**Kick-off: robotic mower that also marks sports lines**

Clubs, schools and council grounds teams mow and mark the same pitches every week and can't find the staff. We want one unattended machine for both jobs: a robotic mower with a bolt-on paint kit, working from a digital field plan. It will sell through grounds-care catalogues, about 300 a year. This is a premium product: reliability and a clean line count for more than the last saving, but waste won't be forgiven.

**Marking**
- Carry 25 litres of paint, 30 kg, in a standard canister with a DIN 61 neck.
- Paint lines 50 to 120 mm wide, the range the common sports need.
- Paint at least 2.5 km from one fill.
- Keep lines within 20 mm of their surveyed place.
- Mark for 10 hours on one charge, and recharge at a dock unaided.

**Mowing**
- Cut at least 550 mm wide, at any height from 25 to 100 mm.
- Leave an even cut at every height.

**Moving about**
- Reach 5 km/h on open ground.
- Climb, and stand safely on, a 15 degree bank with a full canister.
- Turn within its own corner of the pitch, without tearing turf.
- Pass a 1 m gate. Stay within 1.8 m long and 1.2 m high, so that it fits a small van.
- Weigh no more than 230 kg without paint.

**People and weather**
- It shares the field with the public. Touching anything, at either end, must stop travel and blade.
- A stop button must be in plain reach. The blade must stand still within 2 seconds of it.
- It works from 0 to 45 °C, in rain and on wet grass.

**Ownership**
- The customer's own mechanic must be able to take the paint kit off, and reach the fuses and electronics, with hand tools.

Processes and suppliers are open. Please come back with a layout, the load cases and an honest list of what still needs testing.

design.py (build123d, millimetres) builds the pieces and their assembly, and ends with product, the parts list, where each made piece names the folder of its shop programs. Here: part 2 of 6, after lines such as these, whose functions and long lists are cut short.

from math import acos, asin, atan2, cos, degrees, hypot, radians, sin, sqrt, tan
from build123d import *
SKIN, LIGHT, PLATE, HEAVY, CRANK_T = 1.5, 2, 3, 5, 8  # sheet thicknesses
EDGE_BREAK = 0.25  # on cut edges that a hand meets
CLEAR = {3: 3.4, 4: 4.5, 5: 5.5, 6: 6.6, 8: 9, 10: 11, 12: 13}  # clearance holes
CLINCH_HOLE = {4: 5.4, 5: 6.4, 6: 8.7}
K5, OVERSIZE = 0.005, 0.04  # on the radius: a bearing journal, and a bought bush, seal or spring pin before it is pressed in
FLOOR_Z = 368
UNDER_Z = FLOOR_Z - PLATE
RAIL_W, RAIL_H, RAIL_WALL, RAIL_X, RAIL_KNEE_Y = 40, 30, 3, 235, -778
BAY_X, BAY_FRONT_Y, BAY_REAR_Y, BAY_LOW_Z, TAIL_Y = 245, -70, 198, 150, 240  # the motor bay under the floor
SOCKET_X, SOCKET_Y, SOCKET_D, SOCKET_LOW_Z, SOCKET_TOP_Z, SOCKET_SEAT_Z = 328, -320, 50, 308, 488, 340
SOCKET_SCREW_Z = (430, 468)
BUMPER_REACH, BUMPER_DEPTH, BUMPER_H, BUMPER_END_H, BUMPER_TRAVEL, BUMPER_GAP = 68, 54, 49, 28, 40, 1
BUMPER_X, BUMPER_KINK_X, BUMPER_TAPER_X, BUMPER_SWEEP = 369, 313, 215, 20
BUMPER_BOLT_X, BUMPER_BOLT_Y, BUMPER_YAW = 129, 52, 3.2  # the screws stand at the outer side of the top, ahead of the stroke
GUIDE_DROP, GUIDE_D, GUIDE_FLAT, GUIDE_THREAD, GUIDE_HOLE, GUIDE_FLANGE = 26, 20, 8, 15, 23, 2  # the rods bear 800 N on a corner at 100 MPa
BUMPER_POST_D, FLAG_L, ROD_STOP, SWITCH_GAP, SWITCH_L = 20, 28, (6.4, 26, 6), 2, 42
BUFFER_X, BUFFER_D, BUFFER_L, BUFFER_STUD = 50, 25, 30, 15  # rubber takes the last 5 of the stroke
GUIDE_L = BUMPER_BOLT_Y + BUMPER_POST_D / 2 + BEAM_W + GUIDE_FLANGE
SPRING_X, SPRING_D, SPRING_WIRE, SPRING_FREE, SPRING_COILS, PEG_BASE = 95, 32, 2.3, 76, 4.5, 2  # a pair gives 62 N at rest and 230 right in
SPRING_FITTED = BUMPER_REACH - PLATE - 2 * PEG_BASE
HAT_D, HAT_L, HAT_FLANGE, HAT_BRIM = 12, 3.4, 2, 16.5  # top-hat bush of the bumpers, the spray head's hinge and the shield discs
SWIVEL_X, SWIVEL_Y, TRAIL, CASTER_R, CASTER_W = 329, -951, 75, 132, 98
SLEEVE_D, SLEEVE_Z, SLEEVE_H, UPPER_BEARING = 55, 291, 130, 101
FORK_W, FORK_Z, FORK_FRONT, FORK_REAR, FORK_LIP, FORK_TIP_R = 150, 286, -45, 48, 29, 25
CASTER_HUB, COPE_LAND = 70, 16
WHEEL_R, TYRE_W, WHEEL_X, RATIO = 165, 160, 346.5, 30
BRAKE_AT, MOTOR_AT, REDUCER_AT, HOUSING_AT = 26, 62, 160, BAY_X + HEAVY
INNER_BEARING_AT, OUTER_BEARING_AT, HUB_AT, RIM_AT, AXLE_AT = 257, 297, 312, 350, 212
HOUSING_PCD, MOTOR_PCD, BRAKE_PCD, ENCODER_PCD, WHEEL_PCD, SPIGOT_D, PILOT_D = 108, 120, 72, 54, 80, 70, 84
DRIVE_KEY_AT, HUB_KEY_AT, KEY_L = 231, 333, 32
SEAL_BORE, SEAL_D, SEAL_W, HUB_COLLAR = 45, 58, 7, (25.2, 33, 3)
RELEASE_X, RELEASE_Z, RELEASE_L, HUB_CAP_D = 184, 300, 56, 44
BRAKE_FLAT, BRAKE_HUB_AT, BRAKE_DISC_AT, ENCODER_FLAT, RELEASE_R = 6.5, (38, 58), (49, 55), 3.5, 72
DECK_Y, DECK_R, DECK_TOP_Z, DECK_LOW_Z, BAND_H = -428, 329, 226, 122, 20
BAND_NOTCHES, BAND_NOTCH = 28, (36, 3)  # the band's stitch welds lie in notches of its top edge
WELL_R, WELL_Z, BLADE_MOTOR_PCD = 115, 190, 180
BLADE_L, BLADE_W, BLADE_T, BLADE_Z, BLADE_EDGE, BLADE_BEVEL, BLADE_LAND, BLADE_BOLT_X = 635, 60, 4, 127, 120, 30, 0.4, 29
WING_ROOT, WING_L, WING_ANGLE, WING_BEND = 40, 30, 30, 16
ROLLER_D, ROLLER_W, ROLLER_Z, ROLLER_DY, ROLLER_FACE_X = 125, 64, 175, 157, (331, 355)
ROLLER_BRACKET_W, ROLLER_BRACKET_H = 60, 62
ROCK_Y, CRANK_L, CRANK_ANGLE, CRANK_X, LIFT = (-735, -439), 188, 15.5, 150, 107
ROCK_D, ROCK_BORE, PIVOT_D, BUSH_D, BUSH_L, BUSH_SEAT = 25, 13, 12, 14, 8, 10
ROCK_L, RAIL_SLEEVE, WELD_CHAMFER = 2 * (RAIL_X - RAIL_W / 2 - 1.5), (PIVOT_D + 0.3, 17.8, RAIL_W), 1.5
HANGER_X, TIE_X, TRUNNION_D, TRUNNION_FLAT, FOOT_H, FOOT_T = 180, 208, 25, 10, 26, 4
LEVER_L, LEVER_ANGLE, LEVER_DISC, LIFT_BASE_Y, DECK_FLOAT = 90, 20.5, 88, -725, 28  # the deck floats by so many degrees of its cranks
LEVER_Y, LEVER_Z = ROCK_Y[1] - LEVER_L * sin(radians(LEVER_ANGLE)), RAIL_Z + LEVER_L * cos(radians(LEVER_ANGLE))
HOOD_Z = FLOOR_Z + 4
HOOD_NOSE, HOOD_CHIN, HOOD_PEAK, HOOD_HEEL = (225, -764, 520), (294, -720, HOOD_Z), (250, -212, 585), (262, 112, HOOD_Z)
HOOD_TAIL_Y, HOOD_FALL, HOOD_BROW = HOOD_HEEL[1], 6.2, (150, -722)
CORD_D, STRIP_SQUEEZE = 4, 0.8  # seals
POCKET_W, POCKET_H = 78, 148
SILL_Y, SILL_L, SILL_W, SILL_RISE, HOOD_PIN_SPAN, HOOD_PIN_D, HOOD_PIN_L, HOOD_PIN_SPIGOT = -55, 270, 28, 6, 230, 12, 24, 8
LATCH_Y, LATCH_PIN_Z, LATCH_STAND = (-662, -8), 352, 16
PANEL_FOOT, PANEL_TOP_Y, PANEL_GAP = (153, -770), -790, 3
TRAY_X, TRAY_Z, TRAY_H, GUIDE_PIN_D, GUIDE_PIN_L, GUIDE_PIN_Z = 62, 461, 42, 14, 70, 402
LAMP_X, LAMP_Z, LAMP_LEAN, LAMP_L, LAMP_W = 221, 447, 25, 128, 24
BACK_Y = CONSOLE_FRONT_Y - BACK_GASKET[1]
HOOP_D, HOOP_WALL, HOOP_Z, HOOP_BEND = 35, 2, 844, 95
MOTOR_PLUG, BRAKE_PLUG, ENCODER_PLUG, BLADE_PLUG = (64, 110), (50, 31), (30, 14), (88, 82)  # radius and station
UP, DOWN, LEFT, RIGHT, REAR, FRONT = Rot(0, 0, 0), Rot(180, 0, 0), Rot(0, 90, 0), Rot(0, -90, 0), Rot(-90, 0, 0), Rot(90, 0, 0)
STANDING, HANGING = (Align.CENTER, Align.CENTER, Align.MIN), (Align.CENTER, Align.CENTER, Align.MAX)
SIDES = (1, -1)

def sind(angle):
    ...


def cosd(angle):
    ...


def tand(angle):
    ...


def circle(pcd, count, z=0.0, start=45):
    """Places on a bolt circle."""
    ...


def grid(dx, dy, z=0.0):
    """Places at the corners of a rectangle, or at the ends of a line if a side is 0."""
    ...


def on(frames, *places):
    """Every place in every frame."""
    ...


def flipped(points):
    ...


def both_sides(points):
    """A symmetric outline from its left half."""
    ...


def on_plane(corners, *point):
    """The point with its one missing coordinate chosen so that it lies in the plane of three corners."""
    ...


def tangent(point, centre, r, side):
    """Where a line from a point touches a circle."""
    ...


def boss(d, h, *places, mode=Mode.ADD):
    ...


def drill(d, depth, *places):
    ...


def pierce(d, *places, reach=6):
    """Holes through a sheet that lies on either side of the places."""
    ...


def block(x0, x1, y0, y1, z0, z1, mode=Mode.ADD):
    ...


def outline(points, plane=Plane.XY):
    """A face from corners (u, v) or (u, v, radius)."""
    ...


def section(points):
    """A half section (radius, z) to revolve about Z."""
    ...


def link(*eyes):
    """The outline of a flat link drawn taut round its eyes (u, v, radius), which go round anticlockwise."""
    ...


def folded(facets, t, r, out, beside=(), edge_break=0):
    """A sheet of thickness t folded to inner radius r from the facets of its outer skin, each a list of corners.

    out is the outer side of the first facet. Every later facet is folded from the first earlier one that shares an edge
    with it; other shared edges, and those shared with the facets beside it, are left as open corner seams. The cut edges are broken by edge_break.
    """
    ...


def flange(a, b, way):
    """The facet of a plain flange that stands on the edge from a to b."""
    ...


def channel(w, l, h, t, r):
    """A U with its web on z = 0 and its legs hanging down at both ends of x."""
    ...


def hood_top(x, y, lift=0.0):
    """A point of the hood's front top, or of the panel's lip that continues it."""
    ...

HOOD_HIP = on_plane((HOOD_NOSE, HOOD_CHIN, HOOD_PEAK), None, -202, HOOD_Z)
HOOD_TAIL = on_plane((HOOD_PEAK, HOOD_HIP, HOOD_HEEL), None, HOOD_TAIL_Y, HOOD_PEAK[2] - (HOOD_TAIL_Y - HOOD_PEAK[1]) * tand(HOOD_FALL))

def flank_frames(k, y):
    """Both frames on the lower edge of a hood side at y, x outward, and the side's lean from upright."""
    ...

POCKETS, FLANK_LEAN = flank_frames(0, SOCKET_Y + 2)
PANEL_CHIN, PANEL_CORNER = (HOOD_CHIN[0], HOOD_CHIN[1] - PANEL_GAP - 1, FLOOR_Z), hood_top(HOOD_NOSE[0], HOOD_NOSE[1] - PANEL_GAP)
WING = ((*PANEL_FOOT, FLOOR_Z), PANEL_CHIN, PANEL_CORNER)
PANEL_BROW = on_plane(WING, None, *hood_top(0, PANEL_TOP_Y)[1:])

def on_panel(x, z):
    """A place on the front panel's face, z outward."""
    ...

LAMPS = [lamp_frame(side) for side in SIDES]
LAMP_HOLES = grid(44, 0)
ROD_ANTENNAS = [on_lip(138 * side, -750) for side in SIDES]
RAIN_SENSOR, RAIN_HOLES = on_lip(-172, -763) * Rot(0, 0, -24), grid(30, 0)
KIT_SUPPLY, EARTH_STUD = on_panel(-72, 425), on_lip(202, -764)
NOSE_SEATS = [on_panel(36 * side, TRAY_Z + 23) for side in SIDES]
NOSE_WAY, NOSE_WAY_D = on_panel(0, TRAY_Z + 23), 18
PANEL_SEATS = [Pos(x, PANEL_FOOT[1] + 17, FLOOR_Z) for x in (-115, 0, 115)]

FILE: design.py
def make_socket_plate():
    """Ties the foot of a hoop socket to the underside of the rail."""
    root = RAIL_X - 12 - SOCKET_X
    with BuildPart() as plate:
        extrude(link((0, 0, 32), (root + 8, 40, 8), (root + 8, -40, 8)), amount=HEAVY)
        pierce(SOCKET_D + 0.4, UP)
    return plate.part


SOCKET_L, SOCKET_BORE, SOCKET_WAY = SOCKET_TOP_Z - SOCKET_LOW_Z, HOOP_D + 0.5, 30
SOCKET_PROFILE = [(SOCKET_WAY / 2, 0), (SOCKET_D / 2 - 1, 0), (SOCKET_D / 2, 1), (SOCKET_D / 2, SOCKET_L - 1), (SOCKET_D / 2 - 1, SOCKET_L), (SOCKET_BORE / 2 + 1, SOCKET_L),
                  (SOCKET_BORE / 2, SOCKET_L - 1), (SOCKET_BORE / 2, SOCKET_SEAT_Z - SOCKET_LOW_Z), (SOCKET_WAY / 2, SOCKET_SEAT_Z - SOCKET_LOW_Z)]


def make_hoop_socket():
    with BuildPart() as socket:
        revolve(section(SOCKET_PROFILE), Axis.Z)
        drill(8, 12, *[Pos(SOCKET_D / 2, 0, z - SOCKET_LOW_Z) * LEFT for z in SOCKET_SCREW_Z])
    return socket.part


# N7 seats for two 6004 bearings, finished on the lathe: the stitch welds to beam, arm and floor keep 20 from both. The upper shoulder stands clear of its ring
SWIVEL_SEAT, UPPER_SHOULDER = 20.99, UPPER_BEARING - 0.2
SLEEVE_PROFILE = [(21.5, 0), (SLEEVE_D / 2 - 0.5, 0), (SLEEVE_D / 2, 0.5), (SLEEVE_D / 2, SLEEVE_H - 0.5), (SLEEVE_D / 2 - 0.5, SLEEVE_H), (22, SLEEVE_H), (21.5, SLEEVE_H - 0.5),
                  (21.5, UPPER_BEARING + 14), (SWIVEL_SEAT, UPPER_BEARING + 13), (SWIVEL_SEAT, UPPER_SHOULDER), (18.5, UPPER_SHOULDER), (18.5, 12), (SWIVEL_SEAT, 12), (SWIVEL_SEAT, 0.5)]


def make_caster_sleeve():
    with BuildPart() as sleeve:
        revolve(section(SLEEVE_PROFILE), Axis.Z)
    return sleeve.part


HOOD_PIN_PROFILE = [(0, -PLATE + 0.5), (HOOD_PIN_SPIGOT / 2, -PLATE + 0.5), (HOOD_PIN_SPIGOT / 2, 0), (HOOD_PIN_D / 2, 0), (HOOD_PIN_D / 2, HOOD_PIN_L - 8), (2.5, HOOD_PIN_L), (0, HOOD_PIN_L)]


def make_hood_pin():
    """Welded on the floor; its cone draws the rear hood's sill into place."""
    with BuildPart() as pin:
        revolve(section(HOOD_PIN_PROFILE), Axis.Z)
    return pin.part


def make_sleeve_cap():
    with BuildPart() as cap:
        revolve(section([(0, 0), (19.5, 0), (19.5, -8), (21.3, -8), (21.6, -7), (21.6, 0), (26.5, 0), (26.5, 2, 1), (0, 2)]), Axis.Z)
    return cap.part


def make_actuator_lug():
    """Drawn in y and z about the pin; its tail is a rib on the floor, back to the lift lever's slot."""
    foot, tail = FLOOR_Z - LEVER_Z, ROCK_Y[1] + 20 - LIFT_BASE_Y
    with BuildPart() as lug:
        extrude(outline([(-14, foot), (tail, foot), (tail, foot + 10), (27, foot + 34, 5), (13, 13, 10), (-13, 13, 10)], Plane.YZ), amount=HEAVY)
        pierce(10.2, LEFT)
    return lug.part


def make_nose_post():
    """Stands on the floor behind the front panel, over its sole, and carries the nose."""
    x, notch_y, notch_z, tail = 52, PANEL_FOOT[1] + 31, FLOOR_Z + 10, PANEL_FOOT[1] + 110
    top, low = (tuple((on_panel(x, z) * Pos(0, 0, -SKIN)).position) for z in (TRAY_Z + TRAY_H, notch_z))
    leg = [top, low, *[(x, y, z) for y, z in ((notch_y, low[2]), (notch_y, FLOOR_Z), (tail, FLOOR_Z), (tail, FLOOR_Z + 12), (notch_y - 3, FLOOR_Z + 38), (top[1] + 22, top[2]))]]
    with BuildPart() as post:
        add(folded([both_sides([top, low]), leg, flipped(leg)], PLATE, PLATE, (0, -1, 0)))
        pierce(CLEAR[6], *NOSE_SEATS)
        pierce(NOSE_WAY_D, NOSE_WAY)
    return post.part


# ---------------------------------------------------------------- bumpers
def make_bumper(edge_break=EDGE_BREAK):
    """It turns on one post and has a short slot at the other, so that a blow on a corner pushes one rod in alone. Its swept ends are welded to its top."""
    y, end, top, low = BUMPER_REACH, BUMPER_REACH - BUMPER_SWEEP, PLATE, PLATE - BUMPER_H
    kink = [(BUMPER_KINK_X, y, top), (BUMPER_KINK_X, y, low + 13)]
    face = both_sides([*kink, (BUMPER_TAPER_X, y, low)])
    deck = both_sides([kink[0], (BUMPER_X, end, top), (BUMPER_X, end - 14, top), (BUMPER_KINK_X - 23, y - BUMPER_DEPTH, top)])
    wing = [*kink, (BUMPER_X, end, top - BUMPER_END_H), (BUMPER_X, end, top)]
    with BuildPart() as bumper:
        add(folded([face, deck, wing, flipped(wing)], PLATE, PLATE, (0, 1, 0), edge_break=edge_break))
        with BuildSketch():
            with Locations((-BUMPER_BOLT_X, BUMPER_BOLT_Y)):
                Circle(HAT_D / 2 + 0.2)
            with Locations((BUMPER_BOLT_X + BUMPER_YAW / 2, BUMPER_BOLT_Y)):
                SlotCenterToCenter(BUMPER_YAW, HAT_D + 0.4)
        extrude(amount=PLATE, mode=Mode.SUBTRACT)
    return bumper.part


GUIDE_EYE = Pos(0, BUMPER_POST_D / 2, -GUIDE_DROP) * REAR


BUMPER_POST, GUIDE_LAND = (8.4, BUMPER_POST_D, GUIDE_DROP - GUIDE_FLAT), BUMPER_POST_D + 0.5


def make_bumper_post():
    """Stands on a flat of the guide rod and carries the bumper's top; one bolt goes through all three."""
    return ring(*BUMPER_POST)


def make_bumper_rod():
    with BuildPart() as rod:
        boss(GUIDE_D, GUIDE_L, DOWN)
        chamfer(rod.edges().filter_by(GeomType.CIRCLE), 0.5)
        for side in SIDES:
            block(-GUIDE_D, GUIDE_D, side * GUIDE_FLAT, side * GUIDE_D, -GUIDE_LAND, 0, Mode.SUBTRACT)
        pierce(BUMPER_POST[0], Pos(0, 0, -BUMPER_POST_D / 2) * REAR, reach=GUIDE_D)
        drill(6, GUIDE_THREAD, behind(-GUIDE_L))
        drill(5, GUIDE_THREAD + 4, behind(-GUIDE_L))
    return rod.part


def make_bumper_buffer():
    with BuildPart() as buffer:
        revolve(section([(0, -BUFFER_STUD), (3, -BUFFER_STUD), (3, 0), (BUFFER_D / 2, 0), (BUFFER_D / 2, BUFFER_L, 3), (0, BUFFER_L)]), Axis.Z)
    return buffer.part


def make_rod_stop():
    """On a guide rod's end, it takes the springs' preload."""
    return ring(*ROD_STOP)


def make_guide_bush():
    """Slit, so that it clips into its hole."""
    bore, r = GUIDE_D / 2 + 0.1, GUIDE_HOLE / 2
    with BuildPart() as bush:
        revolve(section([(bore, -PLATE - 2), (r - 0.2, -PLATE - 2), (r + 0.4, -PLATE), (r, -PLATE), (r, 0), (r + 2, 0), (r + 2, GUIDE_FLANGE), (bore + 0.5, GUIDE_FLANGE), (bore, GUIDE_FLANGE - 0.5)]), Axis.Z)
        block(0, GUIDE_HOLE, -1.6, 1.6, -PLATE - 2, GUIDE_FLANGE, Mode.SUBTRACT)
    return bush.part


def make_bumper_flag():
    """Stands before the switch while the bumper is right out."""
    with BuildPart() as flag:
        extrude(link((0, 0, ROD_STOP[1] / 2), (FLAG_L, 0, 9)), amount=PLATE)
        pierce(CLEAR[6], UP)
    return flag.part


PEG_R = SPRING_D / 2 - SPRING_WIRE - 0.3
PEG_PROFILE = [(0, 0), (SPRING_D / 2, 0), (SPRING_D / 2, PEG_BASE), (PEG_R, PEG_BASE), (PEG_R, 8), (PEG_R - 2, 10), (0, 10)]


def make_spring_peg():
    with BuildPart() as peg:
        revolve(section(PEG_PROFILE), Axis.Z)
    return peg.part


def make_bumper_spring():
    return ring(SPRING_D - 2 * SPRING_WIRE, SPRING_D, SPRING_FITTED)


HAT_PROFILE = [(4.2, -HAT_FLANGE), (HAT_BRIM / 2, -HAT_FLANGE), (HAT_BRIM / 2, 0), (HAT_D / 2 - 0.01, 0), (HAT_D / 2 - 0.01, HAT_L), (4.2, HAT_L)]  # g6, for the disc bearings


def make_hat_bush():
    with BuildPart() as bush:
        revolve(section(HAT_PROFILE), Axis.Z)
    return bush.part


SWITCH_TIP = GUIDE_FLANGE + ROD_STOP[2] - SWITCH_GAP


def make_bumper_switch():
    with BuildPart() as switch:
        boss(12, SWITCH_L, Pos(0, 0, SWITCH_TIP) * DOWN)
    return switch.part


# ---------------------------------------------------------------- casters
def make_caster_fork():
    """Its origin is on the ground under the swivel."""
    x, axle, lip_z = FORK_W / 2, (TRAIL, CASTER_R), FORK_Z - FORK_LIP
    top = both_sides([(x, FORK_FRONT, FORK_Z), (x, FORK_REAR, FORK_Z)])
    leg = [(x, *p) for p in ((FORK_FRONT, FORK_Z), (FORK_REAR, FORK_Z), tangent((FORK_REAR, FORK_Z), axle, FORK_TIP_R, -1),
                             tangent((FORK_FRONT, lip_z), axle, FORK_TIP_R, 1), (FORK_FRONT, lip_z))]
    with BuildPart() as fork:
        add(folded([top, flange(top[0], top[-1], (0, 0, -FORK_LIP)), leg, flipped(leg)], HEAVY, HEAVY, (0, 0, 1)))
        boss(2 * FORK_TIP_R, HEAVY, Pos(x - HEAVY, *axle) * LEFT, Pos(-x, *axle) * LEFT)
        pierce(12.4, Pos(0, *axle) * LEFT, reach=FORK_W)
        pierce(20.3, Pos(0, 0, FORK_Z))
    return fork.part


# From the top of the fork: spigot, collar, g6 journal and an M16 thread; the nut clamps both inner rings and their spacer on the collar
STEM_COLLAR, STEM_JOURNAL = SLEEVE_Z - FORK_Z, 9.99
STEM_SHOULDER, STEM_THREAD = STEM_COLLAR + UPPER_BEARING + 11.5, 16.5
STEM_PROFILE = [(0, -2 * HEAVY), (9.5, -2 * HEAVY), (10, 0.5 - 2 * HEAVY), (10, 0), (13, 0), (13, STEM_COLLAR), (STEM_JOURNAL, STEM_COLLAR), (STEM_JOURNAL, STEM_SHOULDER - 1),
                (9, STEM_SHOULDER), (8, STEM_SHOULDER), (8, STEM_SHOULDER + STEM_THREAD - 1.5), (6.5, STEM_SHOULDER + STEM_THREAD), (0, STEM_SHOULDER + STEM_THREAD)]


def make_caster_stem():
    """Its thin nut goes on with thread lock."""
    with BuildPart() as stem:
        revolve(section(STEM_PROFILE), Axis.Z)
    return stem.part


def ring(bore, d, length):
    with BuildPart() as tube:
        with BuildSketch():
            Circle(d / 2)
            Circle(bore / 2, mode=Mode.SUBTRACT)
        extrude(amount=length)
    return tube.part


def make_fork_doubler():
    """Spreads the stem's moment over the top of the fork."""
    return ring(20.3, 64, HEAVY)


# Bore, diameter and length of the plain spacers
FORK_SPACER, HUB_SPACER = (12.4, 18, (FORK_W - 2 * HEAVY - CASTER_HUB) / 2), (12.4, 18, CASTER_HUB - 20)
AXLE_SPACER, ROLLER_SLEEVE = (25.2, 32, OUTER_BEARING_AT - INNER_BEARING_AT - 15), (10.4, 16, ROLLER_W + 1)
SWIVEL_SPACER, STEM_WASHER = (20.4, 25, UPPER_BEARING - 12), (16.5, 26, 4)


def make_swivel_spacer():
    return ring(*SWIVEL_SPACER)


def make_stem_washer():
    return ring(*STEM_WASHER)


def make_fork_spacer():
    return ring(*FORK_SPACER)


def make_hub_spacer():
    return ring(*HUB_SPACER)


def symmetric(half):
    """A section (radius, z) from its half at positive z."""
    return list(half) + [(p[0], -p[1], *p[2:]) for p in half[::-1]]


def make_caster_tyre():
    """4.10/3.50-4, with a shallow block tread."""
    r, w = CASTER_R, CASTER_W / 2
    with BuildPart() as tyre:
        with BuildSketch(Plane.XZ):
            add(outline(symmetric([(53, 22), (53, 30), (62, 30), (86, w + 4, 34), (r - 3, w - 5, 30), (r, 4)])))
            add(outline(symmetric([(52, 22), (64, 22), (88, w - 5, 22), (r - 10, w - 12, 20)])), mode=Mode.SUBTRACT)
            with Locations(*[(r - drop, z * side) for z, drop in ((8, 0.4), (24, 2.4)) for side in SIDES]):
                Rectangle(5, 2.5, mode=Mode.SUBTRACT)
        revolve(axis=Axis.Z)
        for start, z, lean, sink, width in ((0, 0, 0, 2, 16), (6, 16, 10, 3, 16), (6, -16, -10, 3, 16), (0, 36, 38, 10, 28), (0, -36, -38, 10, 28)):  # staggered rows of blocks
            with PolarLocations(0, 30, start_angle=start):
                with Locations(Pos(r - sink, 0, z) * Rot(0, -lean, 0)):
                    Box(12, 2.5, width, align=(Align.MIN, Align.CENTER, Align.CENTER), mode=Mode.SUBTRACT)
    return tyre.part


def make_caster_rim():
    hub = CASTER_HUB / 2
    with BuildPart() as rim:
        revolve(section(symmetric([(13, hub - 10), (15.99, hub - 10), (15.99, hub), (19, hub), (19, 12), (34, 6), (46, 8), (51, 20), (51, 32, 2), (61, 32), (61, 30), (53, 30)])), Axis.Z)
    return rim.part


# ---------------------------------------------------------------- wheel drives
def make_drive_tyre():
    """13 x 6.50-6 turf tyre with zigzag blocks, ribbed shoulders and a kerb ring."""
    r, w, tread = WHEEL_R, TYRE_W / 2, 5
    wall = [(78, w - 22), (78, w - 12), (89, w - 12), (104, w, 14)]
    zigzag = [(4 * (-1) ** k, 21 * k) for k in range(-4, 5)]
    with BuildPart() as tyre:
        revolve(section(symmetric([*wall, (136, w), (151, w - 8), (r - 5, w - 26), (r, 20)])), Axis.Z)
        with BuildSketch(Plane.YZ.offset(r - 28), mode=Mode.PRIVATE) as groove:
            add(outline([(y - 2, z) for y, z in zigzag] + [(y + 2, z) for y, z in zigzag[::-1]]))
        cutter = Solid.extrude(groove.sketch.face(), (36, 0, 0))
        add([Rot(0, 0, 360 * k / 40) * cutter for k in range(40)], mode=Mode.SUBTRACT)
        with Locations(*[place for side in SIDES for place in circle(296, 40, side * (w - 6), 4.9)]):
            Box(22, 3.5, 14, mode=Mode.SUBTRACT)
        revolve(section(symmetric([*wall, (135, w - 1), (151 - tread, w - 10), (r - 5 - tread, w - 27), (r - tread, 20)])), Axis.Z)
        for side in SIDES:
            revolve(section([(124, side * (w - 0.5)), (126, side * (w + 1.2)), (131, side * (w + 1.2)), (133, side * (w - 0.5))]), Axis.Z)
        with BuildSketch(Plane.XZ):
            add(outline(symmetric([(77, w - 22), (92, w - 22), (108, w - 8), (134, w - 9), (r - 17, w - 30)])))
            with Locations(*[(r + 1 - drop, z * side) for z, drop in ((13, 0), (42, 3)) for side in SIDES]):
                Rectangle(2 * tread, 3)
        revolve(axis=Axis.Z, mode=Mode.SUBTRACT)
    return tyre.part


def make_drive_rim():
    w, face = TYRE_W / 2 - 12, RIM_AT - WHEEL_X
    with BuildPart() as rim:
        revolve(section(symmetric([(68, 26), (76, 40), (76, w + 2, 2), (88, w + 2), (88, w), (78, w), (78, 39.5), (70, 25.5)])), Axis.Z)
        revolve(section([(22.1, face), (54, face), (69, face + 10), (69, face + 13), (53, face + 3), (22.1, face + 3)]), Axis.Z)
        pierce(CLEAR[10], *circle(WHEEL_PCD, 4, face))
        valve = Pos(73.4, 0, 34) * Rot(0, -55, 0)
        boss(8, 20, valve)
        boss(10, 8, valve * high(16))
    return rim.part


HOUSING_END = HUB_AT + 10
HOUSING_PROFILE = [(26.5, BAY_X - 3), (SPIGOT_D / 2 - 0.5, BAY_X - 3), (SPIGOT_D / 2, BAY_X - 2.5), (SPIGOT_D / 2, HOUSING_AT), (62, HOUSING_AT), (62, HOUSING_AT + 10),
                   (38, HOUSING_AT + 10), (34, HOUSING_AT + 14), (34, HOUSING_END - 1), (33, HOUSING_END), (SEAL_D / 2 + 0.5, HOUSING_END), (SEAL_D / 2, HOUSING_END - 1),
                   (SEAL_D / 2, HOUSING_END - SEAL_W), (26.5, HOUSING_END - SEAL_W), (25.99, HOUSING_END - SEAL_W - 1), (25.99, OUTER_BEARING_AT),
                   (22.5, OUTER_BEARING_AT), (22.5, INNER_BEARING_AT + 15.2), (25.99, INNER_BEARING_AT + 15.2), (25.99, BAY_X - 2)]
AXLE_SHOULDER, AXLE_END, AXLE_WASHER = RIM_AT + 2, RIM_AT + 33, (16.5, 38, 6)
AXLE_PROFILE = [(0, AXLE_AT), (10, AXLE_AT), (10.98, AXLE_AT + 1), (10.98, INNER_BEARING_AT - 6), (15.5, INNER_BEARING_AT - 6), (15.5, INNER_BEARING_AT), (12.5 + K5, INNER_BEARING_AT),
                (12.5 + K5, HUB_AT), (12.48, HUB_AT + 1), (12.48, AXLE_SHOULDER - 1), (11.5, AXLE_SHOULDER), (8, AXLE_SHOULDER), (8, AXLE_END - 1.5), (6.5, AXLE_END), (0, AXLE_END)]
AXLE_KEYS = ((6, 6, 11, 3.5, DRIVE_KEY_AT), (8, 7, 12.5, 4, HUB_KEY_AT))  # DIN 6885: width, height, shaft radius, depth in the shaft, station
HUB_NOSE = HUB_AT + HUB_COLLAR[2]
HUB_PROFILE = [(13, HUB_NOSE), (SEAL_BORE / 2 - 1, HUB_NOSE), (SEAL_BORE / 2, HUB_NOSE + 2), (SEAL_BORE / 2, RIM_AT - 13), (26, RIM_AT - 10), (52, RIM_AT - 10), (52, RIM_AT),
               (22, RIM_AT), (22, RIM_AT + 3.5), (21.5, RIM_AT + 4), (13, RIM_AT + 4), (12.5, RIM_AT + 3.5), (12.5, HUB_NOSE + 0.5)]
HUB_KEY_SEAT = AXLE_KEYS[1][2] - AXLE_KEYS[1][3]
KEYWAY_TO = 15.8  # DIN 6885 for a 25 bore


def make_axle_housing():
    with BuildPart() as housing:
        revolve(section(HOUSING_PROFILE), Axis.Z)
        pierce(CLEAR[8], *circle(HOUSING_PCD, 4, HOUSING_AT + 5))
        pierce(CLEAR[10], *circle(HOUSING_PCD, 2, HOUSING_AT + 5, 0))  # over the heads of the gear motor's own screws, which clock the housing
    return housing.part


def key(width, height):
    """A parallel key that lies along z on the plane x = 0."""
    with BuildPart() as bar:
        with BuildSketch(Plane.YZ):
            SlotOverall(KEY_L, width, rotation=90)
        extrude(amount=height)
    return bar.part


def make_axle():
    with BuildPart() as axle:
        revolve(section(AXLE_PROFILE), Axis.Z)
        for width, height, r, depth, z in AXLE_KEYS:
            add(Pos(r - depth, 0, z) * key(width, height), mode=Mode.SUBTRACT)
    return axle.part


def make_axle_spacer():
    return ring(*AXLE_SPACER)


def make_hub_collar():
    """Lets the hub bear on the bearing's inner ring alone."""
    return ring(*HUB_COLLAR)


def make_axle_washer():
    return ring(*AXLE_WASHER)


def make_wheel_hub():
    with BuildPart() as hub:
        revolve(section(HUB_PROFILE), Axis.Z)
        block(0, KEYWAY_TO, -4, 4, HUB_NOSE, RIM_AT + 4, Mode.SUBTRACT)
        drill(10, 10, *circle(WHEEL_PCD, 4, RIM_AT))
    return hub.part


def make_hub_cap():
    """Pushed over the axle's washer."""
    bore, r, low, top = AXLE_WASHER[1] / 2 - OVERSIZE, HUB_CAP_D / 2, RIM_AT + 4.5, AXLE_END + 1
    with BuildPart() as cap:
        revolve(section([(bore + 0.5, low), (r, low), (r, top + 2, 5), (0, top + 2), (0, top), (bore, top, 3), (bore, low + 0.5)]), Axis.Z)
    return cap.part


def make_axle_seal():
    lip, rim = SEAL_BORE / 2, SEAL_D / 2 + OVERSIZE
    with BuildPart() as seal:
        revolve(section([(lip, 4), (lip + 2, 1), (rim - 3, 1), (rim - 3, 0), (rim, 0), (rim, SEAL_W), (lip, SEAL_W)]), Axis.Z)
    return seal.part


def make_reducer_case():
    a, b = REDUCER_AT, BAY_X
    with BuildPart() as case:
        revolve(section([(30, a), (66, a), (66, a + 12), (46, a + 12), (46, b - 12), (62, b - 12), (62, b), (PILOT_D / 2, b), (PILOT_D / 2, b + 3), (PILOT_D / 2 - 1, b + 4),
                         (SPIGOT_D / 2 + 1, b + 4), (SPIGOT_D / 2 + 0.02, b + 3), (SPIGOT_D / 2 + 0.02, b - 4), (22.55, b - 4),
                         (22.55, b - 24), (38, b - 24), (38, a + 22), (15.05, a + 22), (15.05, a + 4), (30, a + 4)]), Axis.Z)
        drill(8, 12, *circle(HOUSING_PCD, 4, b))
        drill(6, 12, *circle(HOUSING_PCD, 2, b, 0))
        drill(6, 12, *circle(MOTOR_PCD, 4, a + 12))
    return case.part


def make_reducer_input():
    a = REDUCER_AT
    with BuildPart() as sun:
        revolve(section([(7, a + 5), (15, a + 5), (15, a + 22.3), (18, a + 22.3), (18, a + 26), (9, a + 30), (9, a + 44), (0, a + 44), (0, a + 27), (7, a + 27)]), Axis.Z)
        block(6, 7.1, -4, 4, a + 5, a + 27)  # drive flat
    return sun.part


def make_reducer_output():
    b = BAY_X
    with BuildPart() as carrier:
        revolve(section([(0, AXLE_AT - 7), (10, AXLE_AT - 7), (10, AXLE_AT - 22), (37, AXLE_AT - 22), (37, b - 24.3), (22.5, b - 24.3), (22.5, b + 3), (12, b + 3), (11, b + 2),
                         (11, AXLE_AT - 2), (0, AXLE_AT - 2)]), Axis.Z)
        block(0, 13.8, -3, 3, AXLE_AT, b + 3, Mode.SUBTRACT)
    return carrier.part


def make_wheel_stator():
    a, b = MOTOR_AT, REDUCER_AT
    with BuildPart() as stator:
        revolve(section([(7.55, a), (52, a, 3), (52, b - 8), (66, b - 8), (66, b), (29.98, b), (29.98, b + 3), (7.55, b + 3), (7.55, b - 14), (44, b - 14), (44, b - 26), (31, b - 26),
                         (31, a + 26), (44, a + 26), (44, a + 14), (7.55, a + 14)]), Axis.Z)
        boss(24, 14, Pos(-MOTOR_PLUG[0], 0, MOTOR_PLUG[1]) * LEFT)
        drill(CLEAR[6], 8, *circle(MOTOR_PCD, 4, b))
        drill(5, 11, *circle(BRAKE_PCD, 3, a + 11))
    return stator.part


def make_wheel_rotor():
    a, b = MOTOR_AT, REDUCER_AT
    with BuildPart() as rotor:
        revolve(section([(0, 12), (4, 12), (4, BRAKE_AT + 2), (7.5, BRAKE_AT + 2), (7.5, a + 14.3), (11, a + 14.3), (11, a + 26), (30.4, a + 26), (30.4, b - 26), (11, b - 26),
                         (11, b - 14.3), (7.5, b - 14.3), (7.5, b + 3), (7, b + 3), (7, b + 26), (0, b + 26)]), Axis.Z)
        block(6, 8, -5, 5, b + 4, b + 26, Mode.SUBTRACT)  # flats for the reducer, the brake's hub and the encoder's hub
        block(BRAKE_FLAT, 8, -5, 5, BRAKE_AT, BRAKE_HUB_AT[1], Mode.SUBTRACT)
        block(ENCODER_FLAT, 5, -4, 4, 12, BRAKE_AT, Mode.SUBTRACT)
    return rotor.part


def brake_rotor(play):
    """The section of the brake's hub and friction disc, or with play of their room."""
    (a, b), (c, d) = ((low - play, top + play) for low, top in (BRAKE_HUB_AT, BRAKE_DISC_AT))
    return section([(0, a), (13 + play, a), (13 + play, c), (30 + play, c), (30 + play, d), (13 + play, d), (13 + play, b), (0, b)])


def make_wheel_brake():
    with BuildPart() as brake:
        revolve(section([(8, BRAKE_AT), (42, BRAKE_AT, 2), (42, MOTOR_AT - 14), (39, MOTOR_AT - 14), (39, MOTOR_AT - 6), (42, MOTOR_AT - 6), (42, MOTOR_AT), (8, MOTOR_AT)]), Axis.Z)
        revolve(brake_rotor(0.1), Axis.Z, mode=Mode.SUBTRACT)
        for station in (BRAKE_AT + 10, MOTOR_AT - 6):  # the hand release, and the ear on which its cable's sheath bears
            block(-RELEASE_R - 6, -41, -5, 5, station, station + 4)
        drill(5, 4, Pos(-RELEASE_R, 0, MOTOR_AT - 2))
        boss(8, 10, Pos(-BRAKE_PLUG[0], 0, BRAKE_PLUG[1]) * LEFT)
        drill(CLEAR[5], MOTOR_AT - BRAKE_AT, *circle(BRAKE_PCD, 3, MOTOR_AT))
        drill(3, 9, *circle(ENCODER_PCD, 2, BRAKE_AT + 9, 90))
    return brake.part


def make_brake_hub():
    """With its friction disc; its bore has a flat for the motor's shaft."""
    with BuildPart() as hub:
        revolve(brake_rotor(0), Axis.Z)
        drill(15.02, 40, Pos(0, 0, MOTOR_AT))
        block(BRAKE_FLAT + 0.01, 8, -5, 5, *BRAKE_HUB_AT)
    return hub.part


def make_brake_release():
    """A lever that is pulled, and turned up to lock, with the end of its Bowden cable; it stays 13 over the bumper."""
    with BuildPart() as handle:
        revolve(section([(0, -22), (6, -22), (6, 0), (9, 0), (9, 5), (4, 5), (4, 34), (0, 34)]), Axis.Z)
        boss(10, RELEASE_L + 5, Pos(-5, 0, 34) * LEFT)
    return handle.part


def make_encoder_hub():
    with BuildPart() as hub:
        boss(14, 13, Pos(0, 0, 12))
        boss(20, 2, Pos(0, 0, 17))
        drill(8.02, 14, Pos(0, 0, BRAKE_AT))
        block(ENCODER_FLAT + 0.01, 5, -3, 3, 12, 25)
    return hub.part

def make_wheel_encoder():
    with BuildPart() as encoder:
        boss(42, 18, Pos(0, 0, BRAKE_AT - 18))
        extrude(Pos(0, 0, BRAKE_AT - 3) * link((0, -ENCODER_PCD / 2, 5), (0, ENCODER_PCD / 2, 5)), amount=3)
        boss(8, 11, Pos(-ENCODER_PLUG[0], 0, ENCODER_PLUG[1]) * LEFT)
        drill(14.1, 15, Pos(0, 0, BRAKE_AT))
        drill(20.4, 2.2, Pos(0, 0, 19.1))
        drill(CLEAR[3], 3, *circle(ENCODER_PCD, 2, BRAKE_AT, 90))
    return encoder.part


# ---------------------------------------------------------------- deck and lift
def make_deck_top():
    return ring(2 * WELL_R, 2 * DECK_R - PLATE, PLATE)


def make_deck_skirt():
    return ring(2 * (DECK_R - PLATE), 2 * DECK_R, DECK_TOP_Z - PLATE - DECK_LOW_Z)


def make_deck_band():
    with BuildPart() as band:
        add(ring(2 * DECK_R, 2 * (DECK_R + PLATE), BAND_H))
        with Locations(*circle(2 * DECK_R + PLATE, BAND_NOTCHES, BAND_H, 90 + 180 / BAND_NOTCHES)):
            Box(4 * PLATE, *BAND_NOTCH, align=HANGING, mode=Mode.SUBTRACT)
    return band.part


def make_well_wall():
    return ring(2 * WELL_R, 2 * (WELL_R + PLATE), DECK_TOP_Z - PLATE - WELL_Z)


def make_well_floor():
    with BuildPart() as plate:
        add(ring(80.4, 2 * WELL_R + 14, HEAVY))
        pierce(CLEAR[8], *circle(BLADE_MOTOR_PCD, 4))
        pierce(10, *circle(2 * WELL_R - 16, 4, start=0))  # drains
    return plate.part


def roller_bracket(face_x):
    """Its origin is on the roller's axis, x outward; the short leg, at +y, is the one nearer the deck's middle."""
    y, z = ROLLER_BRACKET_W / 2, ROLLER_BRACKET_H / 2
    face = [(0, -y, -z), (0, -y, z), (0, y, z), (0, y, -z)]
    short, long = (sqrt(DECK_R ** 2 - dy ** 2) - face_x for dy in (ROLLER_DY - y, ROLLER_DY + y - PLATE))
    with BuildPart() as bracket:
        add(folded([face, flange(*face[2:], (short, 0, 0)), flange(*face[:2], (long, 0, 0))], PLATE, PLATE, (1, 0, 0)))
        pierce(CLEAR[10], LEFT)
    return bracket.part


def make_front_roller_bracket():
    return roller_bracket(ROLLER_FACE_X[0])


def make_rear_roller_bracket():
    return roller_bracket(ROLLER_FACE_X[1])


def make_roller():
    r, w = ROLLER_D / 2, ROLLER_W / 2
    with BuildPart() as roller:
        revolve(section(symmetric([(8.2, w), (14, w), (14, w - 12), (32, w - 12), (34, w), (r, w, 28)])), Axis.Z)
    return roller.part


def make_roller_sleeve():
    return ring(*ROLLER_SLEEVE)


def make_hanger_foot():
    with BuildPart() as foot:
        add(channel(44, 46, FOOT_H, FOOT_T, FOOT_T))
        pierce(10.5, UP)
        pierce(6, *[Pos(0, y, 6.5 - FOOT_H) * LEFT for y in (-12, 12)], reach=30)
    return foot.part


def rock_tube(d, length):
    with BuildPart() as tube:
        add(Pos(0, 0, -length / 2) * ring(ROCK_BORE, d, length))
        mouths = on([UP, DOWN], Pos(0, 0, length / 2))
        drill(BUSH_D - 0.5, BUSH_SEAT + 0.5, *mouths)
        drill(BUSH_D, BUSH_SEAT, *mouths)
    return tube.part


def make_rockshaft():
    return rock_tube(ROCK_D, ROCK_L)


def make_pivot_bush():
    with BuildPart() as bush:
        bore = PIVOT_D / 2 + OVERSIZE + 0.04  # it closes to 12.07 when the bush is pressed in
        revolve(section([(bore, -BUSH_L), (BUSH_D / 2 + OVERSIZE, -BUSH_L), (BUSH_D / 2 + OVERSIZE, 0), (10, 0), (10, 1), (bore, 1)]), Axis.Z)
    return bush.part


LIFT_ROD_L, ROD_THREAD = 2 * (RAIL_X + RAIL_W / 2 + 18), 20


def pivot_rod(length):
    with BuildPart() as rod:
        Cylinder(PIVOT_D / 2, length)
        chamfer(rod.edges().filter_by(GeomType.CIRCLE), 1)
    return rod.part


def make_lift_rod():
    return pivot_rod(LIFT_ROD_L)


def make_lift_crank():
    """Along y from the rockshaft, in the middle of its thickness."""
    with BuildPart() as arm:
        extrude(Plane.YZ * link((0, 0, 17), (CRANK_L, 0, 14)), amount=CRANK_T / 2, both=True)
        pierce(ROCK_D + 0.3, LEFT)
        pierce(BUSH_D, Pos(0, CRANK_L, 0) * LEFT)
    return arm.part


def make_lift_lever():
    """The deck hangs by its weight in one end of the slot: it rides up about 70 on its rollers, and cannot be pressed down. The disc shuts the floor's opening."""
    far = (LEVER_L * cosd(DECK_FLOAT), -LEVER_L * sind(DECK_FLOAT))
    with BuildPart() as lever:
        with BuildSketch(Plane.YZ):
            add(link((0, 0, 13), (*far, 15), (LEVER_L, 0, 15)))
            Circle(LEVER_DISC / 2)
            Circle((ROCK_D + 0.3) / 2, mode=Mode.SUBTRACT)
            SlotArc(Edge.make_circle(LEVER_L, start_angle=-DECK_FLOAT, end_angle=0), 10.2, mode=Mode.SUBTRACT)
        extrude(amount=CRANK_T / 2, both=True)
    return lever.part


# Along z, outward from the hanger rod: M10 thread, journal in the crank's bush, body, M10 thread for the tie bar
TRUNNION_IN, TRUNNION_OUT = CRANK_X + CRANK_T / 2 + 1.4 - HANGER_X, TIE_X - HANGER_X
TRUNNION_NECK = CRANK_X - CRANK_T / 2 - 0.4 - HANGER_X
TRUNNION_PROFILE = [(0, TRUNNION_NECK - 17), (4, TRUNNION_NECK - 17), (5, TRUNNION_NECK - 16), (5, TRUNNION_NECK), (5.7, TRUNNION_NECK), (PIVOT_D / 2, TRUNNION_NECK + 0.3),
                    (PIVOT_D / 2, TRUNNION_IN), (TRUNNION_D / 2, TRUNNION_IN), (TRUNNION_D / 2, TRUNNION_OUT), (5, TRUNNION_OUT), (5, TRUNNION_OUT + 18), (4, TRUNNION_OUT + 19), (0, TRUNNION_OUT + 19)]
TRUNNION_LAND = 11


def make_trunnion():
    with BuildPart() as trunnion:
        revolve(section(TRUNNION_PROFILE), Axis.Z)
        for side in SIDES:
            block(side * TRUNNION_FLAT, side * TRUNNION_D, -TRUNNION_D, TRUNNION_D, -TRUNNION_LAND, TRUNNION_LAND, Mode.SUBTRACT)
        pierce(10.5, LEFT, reach=TRUNNION_D)
    return trunnion.part


def make_tie_bar():
    """Drawn in y and z from the front trunnion."""
    span = ROCK_Y[1] - ROCK_Y[0]
    with BuildPart() as bar:
        extrude(Plane.YZ * link((0, 0, 14), (28, -16, 14), (span - 50, -12, 14), (span, 0, 14)), amount=HEAVY)
        pierce(10.5, LEFT, Pos(0, span, 0) * LEFT)
    return bar.part


LIFT_SPAN = LEVER_Y - LIFT_BASE_Y
FORK_ROOT = LIFT_SPAN - LEVER_L * sind(DECK_FLOAT) - 29


def make_deck_actuator():
    """Along z from its base pin, which lies along x."""
    with BuildPart() as actuator:
        block(-9.8, 9.8, -12, 12, -12, 30)
        with BuildSketch(Plane.XY.offset(28)):
            add(link((-50, 0, 26), (0, 0, 24)))
        extrude(amount=42)
        boss(38, FORK_ROOT - 74, Pos(0, 0, 70))
        boss(46, 95, Pos(-50, 0, 70))
        drill(22.1, 145, Pos(0, 0, FORK_ROOT - 4))
        pierce(10.1, LEFT, reach=12)
    return actuator.part


def slotted(r, first, last):
    """The outline of a slot or eye along z, to be drawn out along x."""
    return Plane.YZ * link((0, first, r), (0, last, r))


def make_deck_actuator_rod():
    with BuildPart() as rod:
        boss(22, 147, Pos(0, 0, FORK_ROOT) * DOWN)
        block(-10, 10, -12, 12, FORK_ROOT, LIFT_SPAN + 14)
        block(-CRANK_T / 2 - 0.3, CRANK_T / 2 + 0.3, -12, 12, FORK_ROOT + 5, LIFT_SPAN + 14, Mode.SUBTRACT)
        pierce(10.05, Pos(0, 0, LIFT_SPAN) * LEFT, reach=11)
    return rod.part


BLADE_SEAT_Z, BLADE_KEY_Z = WELL_Z - 14, BLADE_Z + 28


def make_blade_stator():
    z = WELL_Z
    with BuildPart() as stator:
        revolve(section([(15.05, z - 10), (40, z - 10), (40, z), (100, z), (100, z + 10), (72, z + 10), (72, z + 104, 8), (0, z + 104), (0, z + 98), (15.05, z + 98), (15.05, z + 84),
                         (64, z + 84), (64, z + 74), (41, z + 74), (41, z + 26), (64, z + 26), (64, z + 14), (15.05, z + 14)]), Axis.Z)
        boss(28, 18, Pos(0, BLADE_PLUG[0], z + BLADE_PLUG[1]) * FRONT)
        with PolarLocations(74, 12, start_angle=15):  # cooling ribs
            with Locations((0, 0, z + 10)):
                Box(10, 4, 82, align=STANDING)
        drill(CLEAR[8], 10, *circle(BLADE_MOTOR_PCD, 4, z + 10))
    return stator.part


def make_blade_rotor():
    z, tip = WELL_Z, BLADE_Z + BLADE_T + 2
    with BuildPart() as rotor:
        revolve(section([(5, tip), (12.48, tip), (12.48, BLADE_SEAT_Z), (15, BLADE_SEAT_Z), (15, z + 14.3), (19, z + 14.3), (19, z + 26), (40.3, z + 26), (40.3, z + 74), (19, z + 74),
                         (19, z + 83.7), (15, z + 83.7), (15, z + 96), (0, z + 96), (0, tip + 28), (5, tip + 28)]), Axis.Z)
        add(Pos(HUB_KEY_SEAT, 0, BLADE_KEY_Z) * key(8, 7), mode=Mode.SUBTRACT)
    return rotor.part


ADAPTER_L = BLADE_SEAT_Z - BLADE_Z - BLADE_T
ADAPTER_PROFILE = [(13, 0), (39.5, 0), (40, 0.5), (40, 9.5), (39.5, 10), (24, 10), (22, 12), (22, ADAPTER_L - 1), (21, ADAPTER_L), (13, ADAPTER_L), (12.5, ADAPTER_L - 0.5), (12.5, 0.5)]


def make_blade_adapter():
    with BuildPart() as adapter:
        revolve(section(ADAPTER_PROFILE), Axis.Z)
        block(0, KEYWAY_TO, -4, 4, 0, ADAPTER_L, Mode.SUBTRACT)
        drill(8, 10, *grid(2 * BLADE_BOLT_X, 0, 10))
    return adapter.part


def blade_blank():
    x, y, tip = BLADE_L / 2, BLADE_W / 2, (WING_ROOT + WING_L * cosd(WING_ANGLE), WING_L * sind(WING_ANGLE))
    root = [(x - 3, WING_ROOT, 0), (x - BLADE_EDGE, WING_ROOT, 0)]
    half, wing = [(x, -y, 0), *root, (x - BLADE_EDGE - 20, y, 0)], [*root, (x - BLADE_EDGE + 10, *tip), (x - 10, *tip)]
    opposite = lambda corners: [(-u, -v, z) for u, v, z in corners]
    with BuildPart() as blank:
        add(folded([half + opposite(half), wing, opposite(wing)], BLADE_T, WING_BEND, (0, 0, -1)))
        pierce(10.4, UP)
        pierce(8.4, *grid(2 * BLADE_BOLT_X, 0))
    return blank.part


def make_blade():
    """Mulching blade; it cuts turning clockwise seen from above, and the wings behind its edges lift the grass."""
    y = BLADE_W / 2
    wedge = [(-y - 1, BLADE_LAND - tand(BLADE_BEVEL)), (-y - 1, BLADE_T + 1), ((BLADE_T + 1 - BLADE_LAND) / tand(BLADE_BEVEL) - y, BLADE_T + 1)]
    with BuildPart() as blade:
        add(blade_blank())
        for turn in (0, 180):
            extrude(Rot(0, 0, turn) * outline(wedge, Plane.YZ.offset(BLADE_L / 2 - BLADE_EDGE)), amount=BLADE_EDGE, mode=Mode.SUBTRACT)
    return blade.part


# ---------------------------------------------------------------- hood, front panel and nose
def pocket_corner(x, y, z):
    return tuple((POCKETS[0] * Pos(x, y, z)).position)


POCKET_DEPTH = POCKET_H * tand(FLANK_LEAN)
# The hood is parted behind the hoop's legs, just ahead of the kit: the front half lifts off with the kit and the hoop in place
SEAM_Y = pocket_corner(-POCKET_DEPTH, POCKET_W / 2, POCKET_H)[1]


def hood_seam(ahead):
    """On the hood's shoulder and on the top of the pocket, so far ahead of the rear half's edge."""
    y = SEAM_Y - ahead
    return on_plane((HOOD_NOSE, HOOD_CHIN, HOOD_PEAK), None, *hood_top(0, y)[1:]), pocket_corner(-POCKET_DEPTH, POCKET_W / 2 - ahead, POCKET_H)


FRONT_TOP = both_sides([hood_top(*HOOD_BROW), HOOD_NOSE, hood_seam(PANEL_GAP)[0]])
FRONT_FLANK = [HOOD_NOSE, *hood_seam(PANEL_GAP), pocket_corner(-POCKET_DEPTH, -POCKET_W / 2, POCKET_H), pocket_corner(0, -POCKET_W / 2, 0), HOOD_CHIN]
BAND_TOP, BAND_FLANK = both_sides([hood_seam(0)[0], HOOD_PEAK]), [*hood_seam(0)[::-1], HOOD_PEAK, HOOD_HIP, pocket_corner(0, POCKET_W / 2, 0)]
REAR_TOP, REAR_FLANK = both_sides([HOOD_PEAK, HOOD_TAIL]), [HOOD_PEAK, HOOD_TAIL, HOOD_HEEL, HOOD_HIP]
REAR_LIP = both_sides([HOOD_TAIL, (HOOD_TAIL[0] - 6, HOOD_TAIL_Y, HOOD_TAIL[2] - 28)])  # stiffens the top under the kit's feet
HOOD_BAND, HOOD_REAR = [BAND_TOP, BAND_FLANK, flipped(BAND_FLANK)], [REAR_TOP, REAR_LIP, REAR_FLANK, flipped(REAR_FLANK)]


def make_hood_front(edge_break=EDGE_BREAK):
    with BuildPart() as hood:
        add(folded([FRONT_TOP, FRONT_FLANK, flipped(FRONT_FLANK)], SKIN, SKIN, (0, 0, 1), edge_break=edge_break))
    return hood.part


def make_hood_band(edge_break=EDGE_BREAK):
    """Welded to the rear half, which it carries on from the ridge to the seam."""
    with BuildPart() as hood:
        add(folded(HOOD_BAND, SKIN, SKIN, (0, 0, 1), beside=HOOD_REAR, edge_break=edge_break))
    return hood.part


def make_hood_rear(edge_break=EDGE_BREAK):
    with BuildPart() as hood:
        add(folded(HOOD_REAR, SKIN, SKIN, (0, 0, 1), beside=HOOD_BAND, edge_break=edge_break))
    return hood.part


def make_hood_sill():
    """Welded inside the foot of a rear flank. It drops over two pins, which take the 100 N with which the kit spreads that side."""
    with BuildPart() as sill:
        with BuildSketch():
            add(outline([(SILL_W / 2, -SILL_L / 2), (SILL_W / 2, SILL_L / 2), (-SILL_W / 2, SILL_L / 2, 8), (-SILL_W / 2, -SILL_L / 2, 8)]))
            with Locations(*grid(0, HOOD_PIN_SPAN)):
                SlotCenterToCenter(4, HOOD_PIN_D + 0.6, rotation=90, mode=Mode.SUBTRACT)
        extrude(amount=LIGHT)
    return sill.part


def make_hood_pocket():
    """The recess behind a hoop socket; it is welded on the floor, and both halves of the hood close over it."""
    y, low, high = POCKET_W / 2 + SKIN, FLOOR_Z - HOOD_Z, POCKET_H + 4
    inside = lambda z: -(SKIN + 0.3) / cosd(FLANK_LEAN) - z * tand(FLANK_LEAN)
    x = inside(high) - 9
    back = [(x, -y, low), (x, -y, high), (x, y, high), (x, y, low)]
    cheeks = [[(x, s * y, low), (x, s * y, high), (inside(high), s * y, high), (inside(low), s * y, low)] for s in SIDES]
    with BuildPart() as pocket:
        add(folded([back, *cheeks], SKIN, SKIN, (-1, 0, 0)))
    return pocket.part


SEAL_T = HOOD_Z - FLOOR_Z + 0.5


def floor_strip(*corners):
    """Solid strip under the hood's left edge, about z = 0; it carries the hood and the kit, and the edge sinks in by a fifth."""
    with BuildPart() as seal:
        extrude(outline([(x + 2, y) for x, y, _ in corners] + [(x - 8, y) for x, y, _ in corners[::-1]]), amount=SEAL_T / 2, both=True)
    return seal.part


def make_hood_seal():
    return floor_strip(flank_frames(0, HOOD_CHIN[1] + 3)[0][0].position, pocket_corner(0, -POCKET_W / 2 - SKIN - 0.5, 0))


def make_rear_hood_seal():
    return floor_strip(pocket_corner(0, POCKET_W / 2 + SKIN + 1.2, 0), HOOD_HIP, flank_frames(1, HOOD_TAIL_Y - 1)[0][0].position)


def make_tail_seal():
    """On the console's back; the hood's rear edge presses on it."""
    (x, _, z), y = HOOD_TAIL, HOOD_TAIL_Y - STRIP_SQUEEZE
    band = both_sides([(x + 3, z), (HOOD_HEEL[0] + 3, FLOOR_Z)])
    hollow = both_sides([(x - 5, z - 12), (HOOD_HEEL[0] - 10, FLOOR_Z)])
    with BuildPart() as seal:
        extrude(outline([*band[:2], *hollow[1::-1], *hollow[:1:-1], *band[2:]], Plane.XZ.offset(-y)), amount=y - BACK_Y + SKIN)
    return seal.part


def seam_cord(corners):
    """Sponge cord that fills a seam of the hood, from the corners of its left half on the outer skin."""
    left = [(x - SKIN / 2, y, z - SKIN / 2) for x, y, z in corners]
    with BuildPart() as cord:
        with BuildLine() as path:
            FilletPolyline(*both_sides(left), radius=CORD_D)
        with BuildSketch(Plane(path.line @ 0, z_dir=path.line % 0)):
            Circle(CORD_D / 2)
        sweep()
    return cord.part


def make_panel_seal():
    """Along the top it lies in the seam, and down the sides in the corner behind the panel's wings."""
    half = PANEL_GAP / 2
    return seam_cord([(HOOD_CHIN[0] - 2, HOOD_CHIN[1] - 2, HOOD_Z + 1), hood_top(HOOD_NOSE[0] - 1.8, HOOD_NOSE[1] - 0.3), hood_top(HOOD_BROW[0] + 0.5, HOOD_BROW[1] - half)])


def make_band_seal():
    shoulder, pocket = hood_seam(PANEL_GAP / 2)
    return seam_cord([Vector(pocket) + (Vector(shoulder) - Vector(pocket)).normalized() * 6, shoulder])


LATCH_BAR = 78


def make_hood_latch():
    """Rubber T-handle draw latch, from its pin up the hood's side."""
    with BuildPart() as latch:
        boss(20, 18, Pos(0, -9, 0) * REAR)
        block(-6, 6, -7, 7, 0, 112)
        boss(17, 32, Pos(0, -16, LATCH_BAR) * REAR)
        with BuildSketch(Plane.YZ):
            add(outline(both_sides([(7, 94), (9, 108, 6), (35, 108, 3), (35, 116, 3), (12, 123, 20)])))
        extrude(amount=8, both=True)
        pierce(5, REAR, reach=10)
    return latch.part


def make_latch_keeper():
    with BuildPart() as keeper:
        block(-LATCH_STAND, 2 - LATCH_STAND, -15, 15, LATCH_BAR - 28, LATCH_BAR + 8)
        for side in SIDES:
            block(-LATCH_STAND, 10, side * 7.5, side * 15, LATCH_BAR - 12, LATCH_BAR - 8.2)
            block(8, 10, side * 7.5, side * 15, LATCH_BAR - 12, LATCH_BAR - 5)
    return keeper.part


def make_latch_base():
    top = UNDER_Z - LATCH_PIN_Z
    with BuildPart() as base:
        extrude(outline([(-52, top), (-52, top - 8), (-10, -10), (10, -10, 9), (10, 10, 9), (-18, 10), (-22, top)], Plane.XZ), amount=12, both=True)
        block(-24, 11, -9.2, 9.2, -11, top, Mode.SUBTRACT)
        pierce(5.3, REAR, reach=13)
    return base.part


def make_front_panel():
    foot, brow = (*PANEL_FOOT, FLOOR_Z), hood_top(HOOD_BROW[0], HOOD_BROW[1] - PANEL_GAP)
    face = both_sides([foot, PANEL_BROW])
    wing = [foot, PANEL_BROW, PANEL_CORNER, on_plane(WING, PANEL_CHIN[0], None, FLOOR_Z + 1)]
    sole = both_sides([foot, (PANEL_FOOT[0] - 28, PANEL_FOOT[1] + 28, FLOOR_Z)])
    with BuildPart() as panel:
        add(folded([face, both_sides([PANEL_BROW, PANEL_CORNER, brow]), sole, wing, flipped(wing)], SKIN, SKIN, (0, -1, 0)))
        for k in range(3):
            with BuildSketch(*[on_panel(side * 97, 487 - 12 * k) for side in SIDES]):
                SlotOverall(58 - 5 * k, 4.5)
            extrude(amount=-SKIN, mode=Mode.SUBTRACT)
        with BuildSketch(*LAMPS):
            RectangleRounded(LAMP_W + 0.6, LAMP_L + 0.6, 2)
        extrude(amount=-SKIN, mode=Mode.SUBTRACT)
        pierce(CLEAR[4], *on(LAMPS, *LAMP_HOLES), reach=2)
        pierce(CLEAR[3], *on([RAIN_SENSOR], *RAIN_HOLES), reach=2)
        pierce(6, RAIN_SENSOR, reach=2)
        pierce(CLEAR[4], EARTH_STUD, reach=2)
        pierce(12.4, *ROD_ANTENNAS, reach=2)
        pierce(22.4, KIT_SUPPLY, reach=2)
        pierce(NOSE_WAY_D, NOSE_WAY, reach=2)
        pierce(CLEAR[6], *NOSE_SEATS, reach=2)
        pierce(CLINCH_HOLE[6], *PANEL_SEATS, reach=2)
    return panel.part


def make_lamp():
    with BuildPart() as lamp:
        with BuildSketch(Plane.XY.offset(-SKIN)):
            RectangleRounded(LAMP_W + 4, LAMP_L + 2, 3)
            SlotOverall(54, 12)
        extrude(amount=-9)
        with BuildSketch(Plane.XY.offset(-SKIN)):
            RectangleRounded(LAMP_W, LAMP_L, 2)
        extrude(amount=SKIN + 0.5)
        with Locations((0, 0, 0.5)):
            with GridLocations(0, 20, 1, 6):
                Cone(8, 5, 1.2, align=STANDING)  # a lens over each LED
        drill(4, 9, *on([Pos(0, 0, -SKIN)], *LAMP_HOLES))
    return lamp.part


def make_rod_antenna():
    with BuildPart() as antenna:
        revolve(section([(0, 33), (3, 33), (3, 22), (8.5, 22), (8.5, 89, 2), (0, 89)]), Axis.Z)
    return antenna.part


def make_antenna_base():
    with BuildPart() as base:
        revolve(section([(0, -11), (6, -11), (6, 0), (9, 0), (9, 4), (6.5, 4), (6.5, 8), (8.5, 9), (8.5, 22), (3, 22), (3, 31), (0, 31)]), Axis.Z)
    return base.part


def make_rain_sensor():
    with BuildPart() as sensor:
        extrude(link((-15, 0, 7), (15, 0, 7)), amount=6)
        boss(4, 8, *grid(10, 0))
        drill(3, 6, *on([Pos(0, 0, 6)], *RAIN_HOLES))
    return sensor.part


def make_charge_socket():
    """With its screw cap."""
    with BuildPart() as socket:
        revolve(section([(0, -16), (11, -16), (11, 0), (16, 0), (16, 4), (14, 4), (14, 18, 2), (0, 18)]), Axis.Z)
    return socket.part


def make_kit_supply():
    """The kit's outlet, with its plug."""
    with BuildPart() as socket:
        revolve(section([(0, -16), (11, -16), (11, 0), (16, 0), (16, 14), (13, 14), (13, 20), (15, 20), (15, 42, 3), (0, 42)]), Axis.Z)
    return socket.part
